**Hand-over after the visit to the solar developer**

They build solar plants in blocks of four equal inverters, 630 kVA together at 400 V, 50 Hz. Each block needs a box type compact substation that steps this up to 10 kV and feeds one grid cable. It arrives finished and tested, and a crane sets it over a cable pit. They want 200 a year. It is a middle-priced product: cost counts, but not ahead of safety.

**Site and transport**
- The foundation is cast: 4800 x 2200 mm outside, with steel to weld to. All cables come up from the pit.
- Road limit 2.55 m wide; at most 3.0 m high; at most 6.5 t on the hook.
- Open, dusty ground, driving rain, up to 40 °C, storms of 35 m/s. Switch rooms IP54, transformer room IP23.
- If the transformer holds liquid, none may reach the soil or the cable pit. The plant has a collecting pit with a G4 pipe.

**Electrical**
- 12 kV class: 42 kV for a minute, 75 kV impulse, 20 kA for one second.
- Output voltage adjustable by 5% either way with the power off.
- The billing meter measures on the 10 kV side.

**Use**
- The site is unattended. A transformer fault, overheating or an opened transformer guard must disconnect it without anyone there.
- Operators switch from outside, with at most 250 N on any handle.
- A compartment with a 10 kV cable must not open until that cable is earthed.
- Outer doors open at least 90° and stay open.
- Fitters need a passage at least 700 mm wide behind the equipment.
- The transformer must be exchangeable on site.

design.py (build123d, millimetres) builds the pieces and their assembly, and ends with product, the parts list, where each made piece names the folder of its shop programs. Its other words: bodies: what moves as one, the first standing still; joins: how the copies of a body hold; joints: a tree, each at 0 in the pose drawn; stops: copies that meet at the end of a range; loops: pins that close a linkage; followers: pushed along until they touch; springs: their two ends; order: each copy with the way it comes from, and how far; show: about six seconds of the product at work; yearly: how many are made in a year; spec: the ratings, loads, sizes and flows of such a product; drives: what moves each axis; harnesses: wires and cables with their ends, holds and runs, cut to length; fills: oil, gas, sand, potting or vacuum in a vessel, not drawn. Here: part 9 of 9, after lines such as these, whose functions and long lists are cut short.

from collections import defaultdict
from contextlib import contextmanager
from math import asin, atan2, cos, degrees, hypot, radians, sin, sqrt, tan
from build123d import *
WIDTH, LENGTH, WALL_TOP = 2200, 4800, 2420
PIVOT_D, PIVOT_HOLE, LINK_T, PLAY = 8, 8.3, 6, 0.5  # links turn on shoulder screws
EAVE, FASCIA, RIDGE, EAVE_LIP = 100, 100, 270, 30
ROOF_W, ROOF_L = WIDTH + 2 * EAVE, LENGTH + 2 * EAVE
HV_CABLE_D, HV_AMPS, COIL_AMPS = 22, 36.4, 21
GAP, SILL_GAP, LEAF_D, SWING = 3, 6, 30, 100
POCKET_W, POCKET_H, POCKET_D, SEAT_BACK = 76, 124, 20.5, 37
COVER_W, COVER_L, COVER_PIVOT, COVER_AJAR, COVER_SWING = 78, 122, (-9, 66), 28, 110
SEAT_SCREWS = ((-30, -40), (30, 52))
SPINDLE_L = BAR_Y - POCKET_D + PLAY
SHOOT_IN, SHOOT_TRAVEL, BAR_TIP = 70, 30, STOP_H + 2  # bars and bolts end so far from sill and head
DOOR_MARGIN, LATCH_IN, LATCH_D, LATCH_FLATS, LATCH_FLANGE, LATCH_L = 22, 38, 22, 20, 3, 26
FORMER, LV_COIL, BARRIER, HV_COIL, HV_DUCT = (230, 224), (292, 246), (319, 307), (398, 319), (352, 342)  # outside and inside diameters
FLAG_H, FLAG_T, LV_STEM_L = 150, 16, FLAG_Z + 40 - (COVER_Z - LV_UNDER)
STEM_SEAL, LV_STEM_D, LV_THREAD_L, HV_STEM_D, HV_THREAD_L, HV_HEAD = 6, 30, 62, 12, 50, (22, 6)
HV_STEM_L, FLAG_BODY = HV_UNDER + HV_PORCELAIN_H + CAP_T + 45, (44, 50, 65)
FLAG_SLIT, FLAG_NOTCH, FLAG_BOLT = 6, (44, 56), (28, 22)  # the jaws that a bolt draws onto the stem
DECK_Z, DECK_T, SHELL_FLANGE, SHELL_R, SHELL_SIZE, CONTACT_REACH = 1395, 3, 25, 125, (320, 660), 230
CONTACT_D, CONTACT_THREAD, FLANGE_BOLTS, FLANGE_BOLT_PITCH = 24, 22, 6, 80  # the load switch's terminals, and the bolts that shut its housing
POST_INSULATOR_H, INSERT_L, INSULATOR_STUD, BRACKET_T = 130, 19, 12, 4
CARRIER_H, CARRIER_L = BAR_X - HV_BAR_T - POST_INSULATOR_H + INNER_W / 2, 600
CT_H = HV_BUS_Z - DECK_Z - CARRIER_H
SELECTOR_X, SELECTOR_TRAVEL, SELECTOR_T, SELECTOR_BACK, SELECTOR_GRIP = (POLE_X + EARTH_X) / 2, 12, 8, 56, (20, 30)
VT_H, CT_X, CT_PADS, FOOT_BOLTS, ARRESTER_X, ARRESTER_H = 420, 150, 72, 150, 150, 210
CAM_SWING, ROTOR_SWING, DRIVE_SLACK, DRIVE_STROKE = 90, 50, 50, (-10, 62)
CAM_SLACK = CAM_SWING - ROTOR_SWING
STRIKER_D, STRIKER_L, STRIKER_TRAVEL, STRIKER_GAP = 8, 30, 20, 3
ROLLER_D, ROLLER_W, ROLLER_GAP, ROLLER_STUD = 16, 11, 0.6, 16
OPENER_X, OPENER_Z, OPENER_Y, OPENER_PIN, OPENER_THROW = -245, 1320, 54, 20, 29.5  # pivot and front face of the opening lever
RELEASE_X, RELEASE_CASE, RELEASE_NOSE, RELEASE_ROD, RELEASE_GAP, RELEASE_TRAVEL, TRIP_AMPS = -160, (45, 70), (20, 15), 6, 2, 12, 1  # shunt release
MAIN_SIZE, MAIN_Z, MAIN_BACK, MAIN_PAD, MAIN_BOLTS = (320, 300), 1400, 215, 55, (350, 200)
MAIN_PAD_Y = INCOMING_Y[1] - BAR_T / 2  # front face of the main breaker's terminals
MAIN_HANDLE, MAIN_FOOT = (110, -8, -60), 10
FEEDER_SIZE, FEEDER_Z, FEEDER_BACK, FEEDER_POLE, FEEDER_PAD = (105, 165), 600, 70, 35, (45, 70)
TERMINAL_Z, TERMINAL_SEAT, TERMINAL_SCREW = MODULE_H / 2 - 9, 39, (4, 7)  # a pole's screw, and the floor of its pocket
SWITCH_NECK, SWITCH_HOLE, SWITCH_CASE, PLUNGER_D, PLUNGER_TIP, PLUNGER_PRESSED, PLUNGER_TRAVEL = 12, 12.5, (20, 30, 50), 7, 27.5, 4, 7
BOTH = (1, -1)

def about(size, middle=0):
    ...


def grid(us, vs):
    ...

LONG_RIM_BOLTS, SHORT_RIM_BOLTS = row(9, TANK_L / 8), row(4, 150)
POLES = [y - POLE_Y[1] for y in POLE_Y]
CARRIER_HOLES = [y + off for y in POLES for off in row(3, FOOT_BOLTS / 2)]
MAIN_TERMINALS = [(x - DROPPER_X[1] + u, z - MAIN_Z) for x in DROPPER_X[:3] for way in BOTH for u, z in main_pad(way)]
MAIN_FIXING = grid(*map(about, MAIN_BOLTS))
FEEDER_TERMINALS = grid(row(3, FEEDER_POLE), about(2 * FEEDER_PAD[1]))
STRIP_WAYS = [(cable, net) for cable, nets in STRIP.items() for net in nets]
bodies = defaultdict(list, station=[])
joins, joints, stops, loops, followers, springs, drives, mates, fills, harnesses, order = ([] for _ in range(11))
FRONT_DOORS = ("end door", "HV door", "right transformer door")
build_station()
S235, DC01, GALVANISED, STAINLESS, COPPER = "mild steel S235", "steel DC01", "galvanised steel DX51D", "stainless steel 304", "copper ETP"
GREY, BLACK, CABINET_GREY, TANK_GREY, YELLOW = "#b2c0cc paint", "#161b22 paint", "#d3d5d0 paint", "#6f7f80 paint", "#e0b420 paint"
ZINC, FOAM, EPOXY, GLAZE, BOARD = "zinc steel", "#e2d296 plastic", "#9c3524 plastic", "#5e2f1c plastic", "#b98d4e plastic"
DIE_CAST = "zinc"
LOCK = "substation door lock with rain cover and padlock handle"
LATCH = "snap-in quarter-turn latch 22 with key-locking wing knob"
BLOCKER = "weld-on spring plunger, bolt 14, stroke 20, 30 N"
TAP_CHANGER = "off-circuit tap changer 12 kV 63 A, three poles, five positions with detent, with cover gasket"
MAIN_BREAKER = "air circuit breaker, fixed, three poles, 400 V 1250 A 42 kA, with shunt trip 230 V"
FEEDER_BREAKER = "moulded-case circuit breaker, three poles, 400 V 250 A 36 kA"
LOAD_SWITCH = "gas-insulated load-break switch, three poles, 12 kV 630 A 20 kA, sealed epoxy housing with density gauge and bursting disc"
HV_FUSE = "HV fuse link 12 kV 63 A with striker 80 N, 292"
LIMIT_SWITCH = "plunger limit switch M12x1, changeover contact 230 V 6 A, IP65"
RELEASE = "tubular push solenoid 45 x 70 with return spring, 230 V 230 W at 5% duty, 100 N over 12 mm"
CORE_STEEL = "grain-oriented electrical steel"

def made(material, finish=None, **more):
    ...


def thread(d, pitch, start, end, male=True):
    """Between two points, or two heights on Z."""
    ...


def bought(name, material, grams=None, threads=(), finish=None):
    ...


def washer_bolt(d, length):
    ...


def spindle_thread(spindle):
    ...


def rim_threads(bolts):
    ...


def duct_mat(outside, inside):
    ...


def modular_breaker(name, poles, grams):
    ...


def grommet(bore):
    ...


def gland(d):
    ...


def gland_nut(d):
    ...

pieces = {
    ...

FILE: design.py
    "Stay bracket": made(S235, GREY),
    "Room plate": made("brass C260", "nickel"),
    "Brass room plate": made("brass C260", "brass", folder="room_plate"),
    "Warning sign": made("brass C260", "brass"),
    "Lock label": bought("self-adhesive vinyl label 84 x 104", "PVC", 3, finish="white plastic"),
    "Lifting label": bought("self-adhesive vinyl label 60 x 96", "PVC", 2, finish="white plastic"),
    "Lock seat": bought(LOCK, DIE_CAST, 750, [thread(6, 1, (x, SEAT_BACK, z), (x, SEAT_BACK - 11, z), False) for x, z in SEAT_SCREWS], "#7d8890 paint"),
    "Lock cover": bought(LOCK, DIE_CAST, 220, finish="#9aa8b4 paint"),
    "Lock handle": bought(LOCK, DIE_CAST, 130, [spindle_thread(SPINDLE_L)], "chrome"),
    "Lock strap": made(GALVANISED, ZINC),
    "Lock disc": made(S235, ZINC),
    "Lock link": made(S235, ZINC),
    "Tall lock bar": made(S235, ZINC),
    "Low lock bar": made(S235, ZINC),
    "Tall bar guide": made(S235, GREY),
    "Low bar guide": made(S235, GREY),
    "Keeper": made(STAINLESS),
    "Double keeper": made(STAINLESS),
    "Shoot bolt case": bought("weld-on spring shoot bolt 10 x 30", S235, 380, finish=ZINC),
    "Shoot bolt": bought("weld-on spring shoot bolt 10 x 30", STAINLESS, 65),
    "Latch housing": bought(LATCH, "PA6-GF30", 8, finish="black plastic"),
    "Latch wing": bought(LATCH, DIE_CAST, 90, [spindle_thread(LATCH_L)], "black paint"),
    "Latch cam": bought("flat cam 44 with captive screw M6, for a quarter-turn", S235, 60, [thread(6, 1, (0, LINK_T, 0), (0, -6, 0))], ZINC),
    "Guard door": made(DC01, YELLOW),
    "Guard mesh": bought("welded steel mesh 180 x 14 x 3, cut to size", S235, 4400, finish=YELLOW),
    "Guard post": made(DC01, GREY),
    "Guard header": made(DC01, YELLOW),
    "Tank trough": made(S235, TANK_GREY),
    "Tank end": made(S235, TANK_GREY),
    "Plain tank end": made(S235, TANK_GREY),
    "Long fin wall": made(DC01, TANK_GREY),
    "Short fin wall": made(DC01, TANK_GREY),
    "Long rim": made(S235, TANK_GREY, threads=rim_threads(LONG_RIM_BOLTS)),
    "Short rim": made(S235, TANK_GREY, threads=rim_threads(SHORT_RIM_BOLTS)),
    "Cover gasket": made("rubber NBR", "black rubber"),
    "Gasket stop": made(S235, TANK_GREY),
    "Tank cover": made(S235, TANK_GREY),
    "Cover inset": made(STAINLESS, TANK_GREY),
    "Tank socket": made(S235, TANK_GREY),
    "Tank lug": made(S235, TANK_GREY),
    "Tank bearer": made(S235, TANK_GREY),
    "Skid": made(S235, TANK_GREY),
    "Wheel": made("cast iron", "black paint"),
    "Hold down": made(S235, ZINC),
    "Core pad": made("laminated pressboard", BOARD),
    "Outer leg": made(CORE_STEEL),
    "Middle leg": made(CORE_STEEL),
    "Core yoke": made(CORE_STEEL),
    "Yoke clamp": made(S235, CABINET_GREY),
    "Yoke stirrup": made(S235, CABINET_GREY),
    "Clamp board": made("pressboard", BOARD),
    "Lead cleat": made("laminated pressboard", BOARD),
    "Delta cleat": made("laminated pressboard", BOARD),
    "Core hanger": made(S235, TANK_GREY),
    "Coil former": made("insulation winding", BOARD),
    "Inner duct mat": duct_mat(LV_COIL[1], FORMER[0]),
    "LV winding": made("copper winding", "copper"),
    "Start bar": made(COPPER, "copper"),
    "Finish bar": made(COPPER, "copper"),
    "Duct mat": duct_mat(BARRIER[1], LV_COIL[0]),
    "Coil barrier": made("insulation winding", BOARD),
    "HV winding": made("copper winding", "copper"),
    "HV duct mat": duct_mat(*HV_DUCT),
    "Coil ring": made("laminated pressboard", BOARD),
    "Lead a": made(COPPER, "copper"),
    "Lead b": made(COPPER, "copper"),
    "Lead c": made(COPPER, "copper"),
    "Star bar": made(COPPER, "copper"),
    "LV porcelain": made("porcelain", GLAZE),
    "LV under porcelain": made("porcelain", GLAZE),
    "LV stem": made(COPPER, "copper", threads=[thread(LV_STEM_D, 2, LV_STEM_L, LV_STEM_L - LV_THREAD_L)]),
    "LV cap": made("brass C360", "brass"),
    "LV stem seal": made("rubber NBR", "black rubber"),
    "HV stem seal": made("rubber NBR", "black rubber"),
    "LV bushing gasket": made("rubber NBR", "black rubber"),
    "Stem nut": {"bought": "ISO4035 M30x2", "finish": "brass"},
    "LV flag": made(COPPER, "copper", threads=[thread(30, 2, 0, 42, False),
                                               thread(10, 1.5, (-FLAG_SLIT / 2, *FLAG_BOLT), (-FLAG_BODY[0] / 2, *FLAG_BOLT), False)]),
    "HV porcelain": made("porcelain", GLAZE),
    "HV stem": made(COPPER, "copper"),
    "HV cap": made("brass C360", "brass"),
    "HV bushing gasket": made("rubber NBR", "black rubber"),
    "Brass nut": {"bought": "ISO4032 M12", "finish": "brass"},
    "Bushing clamp": made(STAINLESS),
    "Weld stud": bought("ISO 13918 weld stud M10x45", S235, None, [thread(10, 1.5, 0, -35)]),
    "Tap changer": bought(TAP_CHANGER, "phenolic laminate", 3200, [thread(42, 1.5, 30, 0)], GLAZE),
    "Tap spindle": bought(TAP_CHANGER, "brass C360", 130, [thread(6, 1, 38.8, 26, False)], "brass"),
    "Tap nut": bought("thin nut M42x1.5", "brass C360", None, [thread(42, 1.5, 0, 12, False)], "brass"),
    "Tap lever": made("aluminium 5052-H32", "red paint"),
    "Relief valve": bought("pressure relief valve 35 kPa, M30x2 with bonded seal", "brass C360", 600, [thread(30, 2, 0, -20)], "brass"),
    "Oil gauge": bought("filler pipe with oil level gauge, M30x2 with bonded seal", "aluminium 6061-T6", 700, [thread(30, 2, 0, -20)]),
    "Oil thermometer": bought("dial thermometer 0 to 120 C with two contacts, in pocket M30x2 with bonded seal", STAINLESS, 800, [thread(30, 2, 0, -20)]),
    "Drain valve": bought("capped oil drain and sampling valve DN20, M30x2 with bonded seal", "brass C360", 600, [thread(30, 2, 0, -20)], "brass"),
    "Flexible link": bought("laminated copper flexible link 80 x 8, 1250 A", COPPER, finish="copper"),
    "HV end side": made(GALVANISED, ZINC),
    "HV inner side": made(GALVANISED, ZINC),
    "HV cable side": made(GALVANISED, ZINC),
    "Cabinet rail": made(GALVANISED, ZINC),
    "HV top": made(GALVANISED, ZINC),
    "LV top": made(GALVANISED, ZINC),
    "Cabinet back": made(GALVANISED, ZINC),
    "HV back": made(GALVANISED, ZINC),
    "Switch back": made(GALVANISED, ZINC),
    "Relief plate": made("aluminium 1050-H14", "aluminium"),
    "Mechanism wall": made(S235, ZINC),
    "Metering wall": made(S235, ZINC),
    "Trip wall": made(S235, ZINC),
    "Switch deck": made(GALVANISED, ZINC),
    "Deck nut bar": made(S235, ZINC),
    "Load switch": bought(LOAD_SWITCH, "cast epoxy", 27000, [thread(10, 1.5, (0, y, s * CONTACT_REACH), (0, y, s * (CONTACT_REACH - CONTACT_THREAD)), False)
                                                             for y, s in grid(POLES, BOTH)], EPOXY),
    "Switch rotor": bought(LOAD_SWITCH, STAINLESS),
    "Switch shaft": made("structural steel S355", ZINC),
    "Switch drive": made("structural steel S355", ZINC),
    "Drive plate": made("structural steel S355", ZINC),
    "Drive stop": made("structural steel S355", ZINC),
    "Cam hub": made("structural steel S355", ZINC),
    "Cam dog": made("structural steel S355", ZINC),
    "Rotor crank": made("structural steel S355", ZINC),
    "Position rod": made(S235, "#c0281e paint"),
    "Switch boss": made("structural steel S355", ZINC),
    "Earthing drive": made("structural steel S355", ZINC),
    "Earthing plate": made("structural steel S355", ZINC),
    "Earthing hub": made("structural steel S355", ZINC),
    "Shaft boss": made("structural steel S355", ZINC),
    "Switch cam": made("structural steel S355", ZINC),
    "Mechanism pillar": made(S235, ZINC),
    "Selector": made(S235, ZINC),
    "Selector guide": made(S235, ZINC),
    "Trunnion": made("free-cutting steel 11SMnPb30", ZINC),
    "Toggle rod": made("free-cutting steel 11SMnPb30", ZINC),
    "Toggle spring": made("spring steel", "blackened steel"),
    "Toggle screw": bought("ISO 7379 shoulder screw 10 x 25, M8, with locking patch", "alloy steel 42CrMo4", 30, [thread(8, 1.25, 0, -13)], "blackened steel"),
    "Mechanism plate": made(S235, ZINC),
    "Switch fascia": made(DC01, CABINET_GREY),
    "Fuse fascia": made(DC01, CABINET_GREY),
    "Metering fascia": made(DC01, CABINET_GREY),
    "Meter bracket": made(GALVANISED, ZINC),
    "Metering cover": made(DC01, CABINET_GREY),
    "Warning label": bought("self-adhesive vinyl label 200 x 250", "PVC", 16, finish="#e0b420 plastic"),
    "Live indicator": bought("live-line indicator 12 kV, three phases, panel case 96", "PC", 250, finish="black plastic"),
    "Power meter": bought("three-phase power and energy meter 100 to 400 V 5 W, fed by its voltage inputs, panel case 96", "PC", 380, finish="black plastic"),
    "Cable door": made(DC01, CABINET_GREY),
    "Sight glass": bought("toughened glass pane 330 x 170 x 6", "glass", finish="clear"),
    "Carrier bar": made(S235, ZINC, threads=[thread(10, 1.5, (0, y, CARRIER_H), (0, y, CARRIER_H - 22), False) for y in CARRIER_HOLES]),
    "Post insulator": bought("capacitive post insulator 12 kV 20 pF, 130 high, stud and insert M10, tap pin 4", "cast epoxy", 650,
                             [thread(10, 1.5, 0, -INSULATOR_STUD), thread(10, 1.5, POST_INSULATOR_H, POST_INSULATOR_H - INSERT_L, False)], EPOXY),
    "Fuse bracket": made(COPPER, "copper"),
    "Grid dropper": made(COPPER, "copper"),
    "Metering dropper": made(COPPER, "copper"),
    "Clip terminal": made(COPPER, "copper"),
    "Fuse clip": made("beryllium copper", "silver", flexible=True),
    "HV fuse": bought(HV_FUSE, "porcelain", 1700, finish="white plastic"),
    "Fuse striker": bought(HV_FUSE, "brass C360", 12, finish="brass"),
    "Trip shaft": made(S235, ZINC),
    "Striker arm": made("GPO-3 laminate", EPOXY),
    "Trip hook": made("wear steel 450 HB", ZINC),
    "Shunt release": bought(RELEASE, S235, 600, [thread(RELEASE_NOSE[0], 1.5, 0, RELEASE_NOSE[1])], ZINC),
    "Release plunger": bought(RELEASE, S235, 110, finish=ZINC),
    "Release nut": {"bought": "ISO4035 M20x1.5"},
    "Trip flag": made("ABS V0", "red plastic"),
    "Opening lever": made("structural steel S355", ZINC),
    "Opener pivot": made("structural steel S355", ZINC),
    "Cocking shaft": made("structural steel S355", ZINC),
    "Track roller": bought("stud track roller KR 16, stud M6", "bearing steel 100Cr6", 19, [thread(6, 1, 9 - ROLLER_STUD, -ROLLER_STUD)]),
    "Opening spring": made("spring steel", "blackened steel"),
    "Spring lug": made(S235, ZINC),
    "HV busbar": made(COPPER, "copper"),
    "HV feeder bar": made(COPPER, "copper"),
    "Earthing shaft": made("structural steel S355", ZINC),
    "Earthing crank": made("structural steel S355", ZINC),
    "Door catch": made(S235, CABINET_GREY),
    "Blocker case": bought(BLOCKER, S235, 380, finish=ZINC),
    "Blocker bolt": bought(BLOCKER, STAINLESS, 60),
    "Operating lever": made("structural steel S355", ZINC),
    "Lever socket": made("structural steel S355", ZINC),
    "Lever ledge": made(GALVANISED, ZINC),
    "Earthing link": made(S235, ZINC),
    "Knife arm": made(S235, ZINC),
    "Forked arm": made(S235, ZINC),
    "Earthing knife": made("copper CuCr1Zr", "copper"),
    "Tapped knife": made("copper CuCr1Zr", "copper"),
    "Forked knife": made("copper CuCr1Zr", "copper"),
    "Tapped forked knife": made("copper CuCr1Zr", "copper"),
    "Knife spring": made("spring steel", "blackened steel"),
    "Knife screw": bought("ISO 7379 shoulder screw 8 x 30, M6, stainless, with locking patch", STAINLESS, 18, [thread(6, 1, 0, -11)]),
    "Earthing bracket": made(S235, ZINC),
    "Interlock bracket": made(S235, ZINC),
    "CT shelf": made(GALVANISED, ZINC),
    "Voltage transformer": bought("cast-resin voltage transformer with fuse, single pole, 10 kV to 100 V, 30 VA", "cast epoxy", 16000,
                                  [thread(10, 1.5, VT_H, VT_H - 20, False)], EPOXY),
    "HV current transformer": bought("cast-resin current transformer 12 kV with wound primary, 50/5 A, class 0.2S", "cast epoxy", 11000,
                                     [thread(10, 1.5, (x, 0, CT_H), (x, 0, CT_H - 20), False) for x in about(CT_PADS)], EPOXY),
    "Surge arrester": bought("zinc oxide surge arrester 17 kV 5 kA, studs M10", "PBT-GF30", 1300,
                             [thread(10, 1.5, 0, -15), thread(10, 1.5, ARRESTER_H + 30, ARRESTER_H)], "grey plastic"),
    "LV end side": made(GALVANISED, ZINC),
    "LV inner side": made(GALVANISED, ZINC),
    "LV bar side": made(GALVANISED, ZINC),
    "Bar plate": made("GPO-3 laminate", EPOXY),
    "Bar comb": made("GPO-3 laminate", EPOXY),
    "Link comb": made("GPO-3 laminate", EPOXY),
    "Bar hanger": made("GPO-3 laminate", EPOXY),
    "Bar beam": made(S235, GREY),
    "Beam seat": made(S235, GREY),
    "Bus support": made("GPO-3 laminate", EPOXY),
    "Bus end cover": made("GPO-3 laminate", EPOXY),
    "LV busbar": made(COPPER, "copper"),
    "Incoming bar a": made(COPPER, "copper"),
    "Incoming bar b": made(COPPER, "copper"),
    "Incoming bar c": made(COPPER, "copper"),
    "Incoming bar n": made(COPPER, "copper"),
    "Straight dropper": made(COPPER, "copper"),
    "Cranked dropper": made(COPPER, "copper"),
    "Neutral dropper": made(COPPER, "copper"),
    "Bus dropper a": made(COPPER, "copper"),
    "Bus dropper b": made(COPPER, "copper"),
    "Bus dropper c": made(COPPER, "copper"),
    "Nut plate": made(S235, ZINC),
    "Bus spacer": made(COPPER, "copper"),
    "Feeder tail a": made(COPPER, "copper"),
    "Feeder tail b": made(COPPER, "copper"),
    "Feeder tail c": made(COPPER, "copper"),
    "Main plate": made(GALVANISED, ZINC),
    "Feeder plate": made(GALVANISED, ZINC),
    "Control plate": made(GALVANISED, ZINC),
    "Incomer door": made(DC01, CABINET_GREY),
    "Feeder door": made(DC01, CABINET_GREY),
    "Control door": made(DC01, CABINET_GREY),
    "DIN rail": bought("slotted DIN rail 35 x 7.5, 700 long", GALVANISED, finish=ZINC),
    "Short rail": bought("slotted DIN rail 35 x 7.5, 150 long", GALVANISED, finish=ZINC),
    "Main breaker": bought(MAIN_BREAKER, "BMC", 22000, [thread(12, 1.75, (x, MAIN_PAD_Y, z), (x, MAIN_PAD_Y + 20, z), False) for x, z in MAIN_TERMINALS]
                           + [thread(8, 1.25, (x, MAIN_BACK, z), (x, MAIN_BACK - MAIN_FOOT, z), False) for x, z in MAIN_FIXING], "dark grey plastic"),
    "Charging handle": bought(MAIN_BREAKER, "PA6-GF30", 60, finish="black plastic"),
    "Feeder breaker": bought(FEEDER_BREAKER, "BMC", 2000, [thread(8, 1.25, (x, FEEDER_PAD[0], z), (x, FEEDER_PAD[0] + 14, z), False) for x,
                                                           z in FEEDER_TERMINALS], "light grey plastic"),
    "Breaker screw": bought("pan-head fixing screw M4x75 for moulded-case breakers", "bolt steel 23MnB4", None, [thread(4, 0.7, -55, -75)], ZINC),
    "Feeder toggle": bought(FEEDER_BREAKER, "PA6-GF30", 10, finish="black plastic"),
    "LV current transformer": bought("current transformer 1000/5 A with busbar clamp, window 82 x 12", "PC", 600, finish="black plastic"),
    "Touch screen": bought("touch screen 7 inch, 24 V 8 W", "PC", 600, finish="black plastic"),
    "Cable termination": bought("cold-shrink indoor termination 12 kV with lug 35 mm2, M12", COPPER, 250, finish="grey rubber"),
    "Grommet 9": grommet(9),
    "Grommet 13": grommet(13),
    "Grommet 15": grommet(15),
    "Grommet 17": grommet(17),
    "Miniature breaker": modular_breaker("miniature circuit breaker C6, two poles, 230 V 25 kA", 2, 240),
    "Tap breaker": modular_breaker("miniature circuit breaker C25, four poles, 400 V 25 kA", 4, 480),
    "Meter breaker": modular_breaker("miniature circuit breaker C2, four poles, 400 V 25 kA", 4, 480),
    "Residual breaker": modular_breaker("residual-current circuit breaker with overcurrent release C6 30 mA, 230 V", 2, 220),
    "Terminal screw": bought("slotted terminal screw M4x7, supplied with the breakers", "bolt steel 23MnB4", None, [thread(4, 0.7, 0, -TERMINAL_SCREW[1])], ZINC),
    "Surge protector": bought("surge protector type 2 with its own back-up fuses, three poles, 385 V 40 kA", "PA6", 400, finish="orange plastic"),
    "Tap fuse holder": bought("fuse disconnector 10 x 38, three poles, 400 V, with links gG 32 A 100 kA", "PA6", 200, finish="white plastic"),
    "Comb busbar": bought("insulated comb busbar 63 A, three phases and neutral, for two four-pole and four two-pole devices", COPPER, 210,
                          finish="light grey plastic"),
    "Terminal strip": bought(f"strip of {len(STRIP_WAYS)} terminal blocks 6 mm2, each with two clamps on the panel's side, with end clamps", "PA6", 420,
                             finish="grey plastic"),
    "Test block": bought("test terminal block for three current transformers, four ways with shorting and isolating links", "PA6", 160, finish="grey plastic"),
    "Power supply": bought("DIN rail power supply 230 V to 24 V 2.5 A, class II", "PC", 250, finish="dark grey plastic"),
    "Service socket": bought("DIN rail socket outlet 230 V 16 A with earth", "PC", 110, finish="white plastic"),
    "Wiring duct": bought("slotted wiring duct 60 x 60, cut to length", "PVC", finish="grey plastic"),
    "Duct lid": bought("lid for wiring duct 60, cut to length", "PVC", finish="grey plastic"),
    "Climate board": made("FR4", "green plastic"),
    "Controller base": made("ABS V0", "light grey plastic"),
    "Controller cover": made("ABS V0", "light grey plastic"),
    "Case screw": {"bought": "TAPPING 2.9x13"},
    "Cabinet heater": bought("self-limiting PTC cabinet heater 230 V 50 W with thermal cut-out and push-in terminals", "aluminium 6063-T6", 350),
    "Aisle lamp": bought("LED batten lamp 230 V 10 W, IP54, with terminals for a door switch", "PC", 400, finish="white plastic"),
    "Cable bridge": made(GALVANISED, ZINC),
    "Riser bar": made(GALVANISED, ZINC),
    "Tie bridge": made(DC01, CABINET_GREY),
    "Wall bridge": made(DC01, GREY),
    "Limit switch": bought(LIMIT_SWITCH, "PA6-GF30", 60, [thread(SWITCH_NECK, 1, 0, 14)], "#2a4f9c plastic"),
    "Switch plunger": bought(LIMIT_SWITCH, STAINLESS, 10),
    "Switch nut": bought("panel nut M12x1", "brass C360", 5, [thread(SWITCH_NECK, 1, 0, 4, False)], "brass"),
    "Guard switch lug": made(S235, GREY),
    "Door switch lug": made(S235, GREY),
    "Bond tab": bought("weld-on earth tab 6.3 x 0.8", S235, 3, finish="copper"),
    "Room thermostat": bought("room thermostat 0 to 60 C, 230 V 10 A, IP54, with loop terminals", "ABS", 280, finish="light grey plastic"),
    "Tie bar": made(S235, GREY),
    "Cable rung": made(S235, GREY),
    "Bolt M16x260": {"bought": "ISO4017 M16x260"},
    "Bolt M20x140": {"bought": "ISO4017 M20x140"},
    "Gland M25": gland(25),
    "Gland M40": gland(40),
    "Gland M50": gland(50),
    "Gland M63": gland(63),
    "Gland nut M25": gland_nut(25),
    "Gland nut M40": gland_nut(40),
    "Nut M10": {"bought": "ISO4032 M10"},
    "Nut M12": {"bought": "ISO4032 M12"},
    "Lock nut M6": {"bought": "ISO7040 M6"},
    "Lock nut M16": {"bought": "ISO7040 M16"},
    "Lock nut M20": {"bought": "ISO7040 M20"},
    "Rivet 4x3": {"bought": "RIVET 4x3"},
    "Rivet 8x14": {"bought": "RIVET 8x14"},
    "Rod M16x520": {"bought": "ROD M16x520"},
    "Screw M4x8": {"bought": "ISO7045 M4x8"},
    "Tapping screw": {"bought": "TAPPING 4.8x13"},
    "Washer bolt M6x12": washer_bolt(6, 12),
    "Washer bolt M6x25": washer_bolt(6, 25),
    "Washer bolt M8x16": washer_bolt(8, 16),
    "Washer bolt M8x30": washer_bolt(8, 30),
    "Washer bolt M8x65": washer_bolt(8, 65),
    "Washer bolt M10x20": washer_bolt(10, 20),
    "Washer bolt M10x25": washer_bolt(10, 25),
    "Washer bolt M10x40": washer_bolt(10, 40),
    "Washer bolt M10x150": washer_bolt(10, 150),
    "Washer bolt M12x30": washer_bolt(12, 30),
    "Washer bolt M12x60": washer_bolt(12, 60),
}

product = {
    "name": "Box-type photovoltaic step-up substation, 630 kVA, 0.4/10 kV",
    "yearly": 200,
    "pieces": {name: piece if "bought" in piece else {"folder": name.lower().replace(" ", "_"), **piece} for name, piece in pieces.items()},
    "bodies": dict(bodies),
    "joins": joins,
    "joints": joints,
    "stops": stops,
    "loops": loops,
    "followers": followers,
    "springs": springs,
    "drives": drives,
    "fills": fills,
    # 400 V, 909 A from four inverters: feeder breakers, bus, main breaker, bars and flexible links to the LV bushings.
    # 10 kV, 36.4 A from the HV bushings: three cables, fuses, load switch, busbars, load switch, grid terminals with arresters.
    # The surge protector sits on the bus at the main breaker; the neutral is earthed in that panel, so it has three poles.
    # 400 V, 7 A from the transformer's side of the main breaker: fuses gG 32 beside the bars, 6 mm2 to the tap breaker C25, and a comb to five circuits,
    # whose cables leave from the terminal strip.
    #   Meter, C2: the LV meter's voltages, 4x1.5. Its three current transformers reach it over the incomer door's hinge.
    #   Fans, C6, 230 V 0.8 A: room thermostat, 3x1.5, and a cable to each fan.
    #   Heaters, C6, 230 V 0.7 A: the board's humidity relay; one heater in the control panel and one in each switch cubicle, 3x0.75.
    #   Control, C6, 230 V: the 24 V supply, and through the board's trip relay the shunt releases of main breaker and fuse switch, 2x0.75.
    #   Light, C6 30 mA, 230 V: the socket, and the aisle lamp, 3x0.75, with its door switch.
    # 24 V, 0.5 A: the board and the touch screen. The guard's switch, the oil thermometer or the fuse signal pulls the trip relay, 2x0.75 each.
    # RS-485, screened: the touch screen reads the board and both meters.
    # 100 V through a breaker C2 and 5 A through a test block, from the HV instrument transformers to the HV meter; both stars are earthed.
    # The post insulators' capacitors feed the live indicators.
    # Earth: neutral, tank, both rows, earthing switches, cable screens and terminal strip are bonded to bars on the floor, which leads to the base's tabs.
    #   The roof, each leaf, each cabinet door and the guard has a bond of its own; covers and the hatch are earthed by their tapping screws.
    "harnesses": harnesses,
    "order": order,
    "show": [
        {"move": {f"{door} {part}": to for door in FRONT_DOORS for part, to in (("cover", COVER_SWING - COVER_AJAR), ("handle", 90))}, "seconds": 1},
        {"move": {**{door: SWING for door in FRONT_DOORS}, "HV left door upper bolt": SHOOT_TRAVEL, "HV left door lower bolt": SHOOT_TRAVEL}, "seconds": 1.5},
        {"move": {"HV left door": SWING, "striker 1": STRIKER_TRAVEL, "right guard latch": 90}, "seconds": 1},
        {"move": {"opening lever": OPENER_THROW, "transformer switch": ROTOR_SWING, "transformer cam": 0,
                  "grid drive": CAM_SLACK, "grid cam": CAM_SLACK, "grid switch": 0}, "seconds": 0.3},
        {"move": {"transformer cam": CAM_SLACK, "grid drive": DRIVE_STROKE[1], "grid switch": ROTOR_SWING}, "seconds": 0.2},
        {"move": {"transformer selector": SELECTOR_TRAVEL}, "seconds": 0.2},
        {"move": {"transformer earthing drive": DRIVE_SLACK, "transformer earthing": DRIVE_SLACK, "transformer cable door latch": 45}, "seconds": 0.3},
        {"move": {"transformer earthing": CAM_SWING, "transformer cable door latch": 90}, "seconds": 0.2},
        {"move": {"transformer cable door": 90, "right guard": 90, "right fan": 180, "left fan": 180}, "seconds": 1},
    ],
    "spec": {
        "size": [ROOF_L, ROOF_W, WALL_TOP + RIDGE],
        "grams": 5500000,
        "volts": 10000, "amps": HV_AMPS, "hz": 50, "ka": 20, "bil_kv": 75, "watts_lost": 7400, "cooling": "ONAN",
        "ip": "IP54",  # of the switch room; the vented transformer room is IP23
        "mates": mates,
    },
}
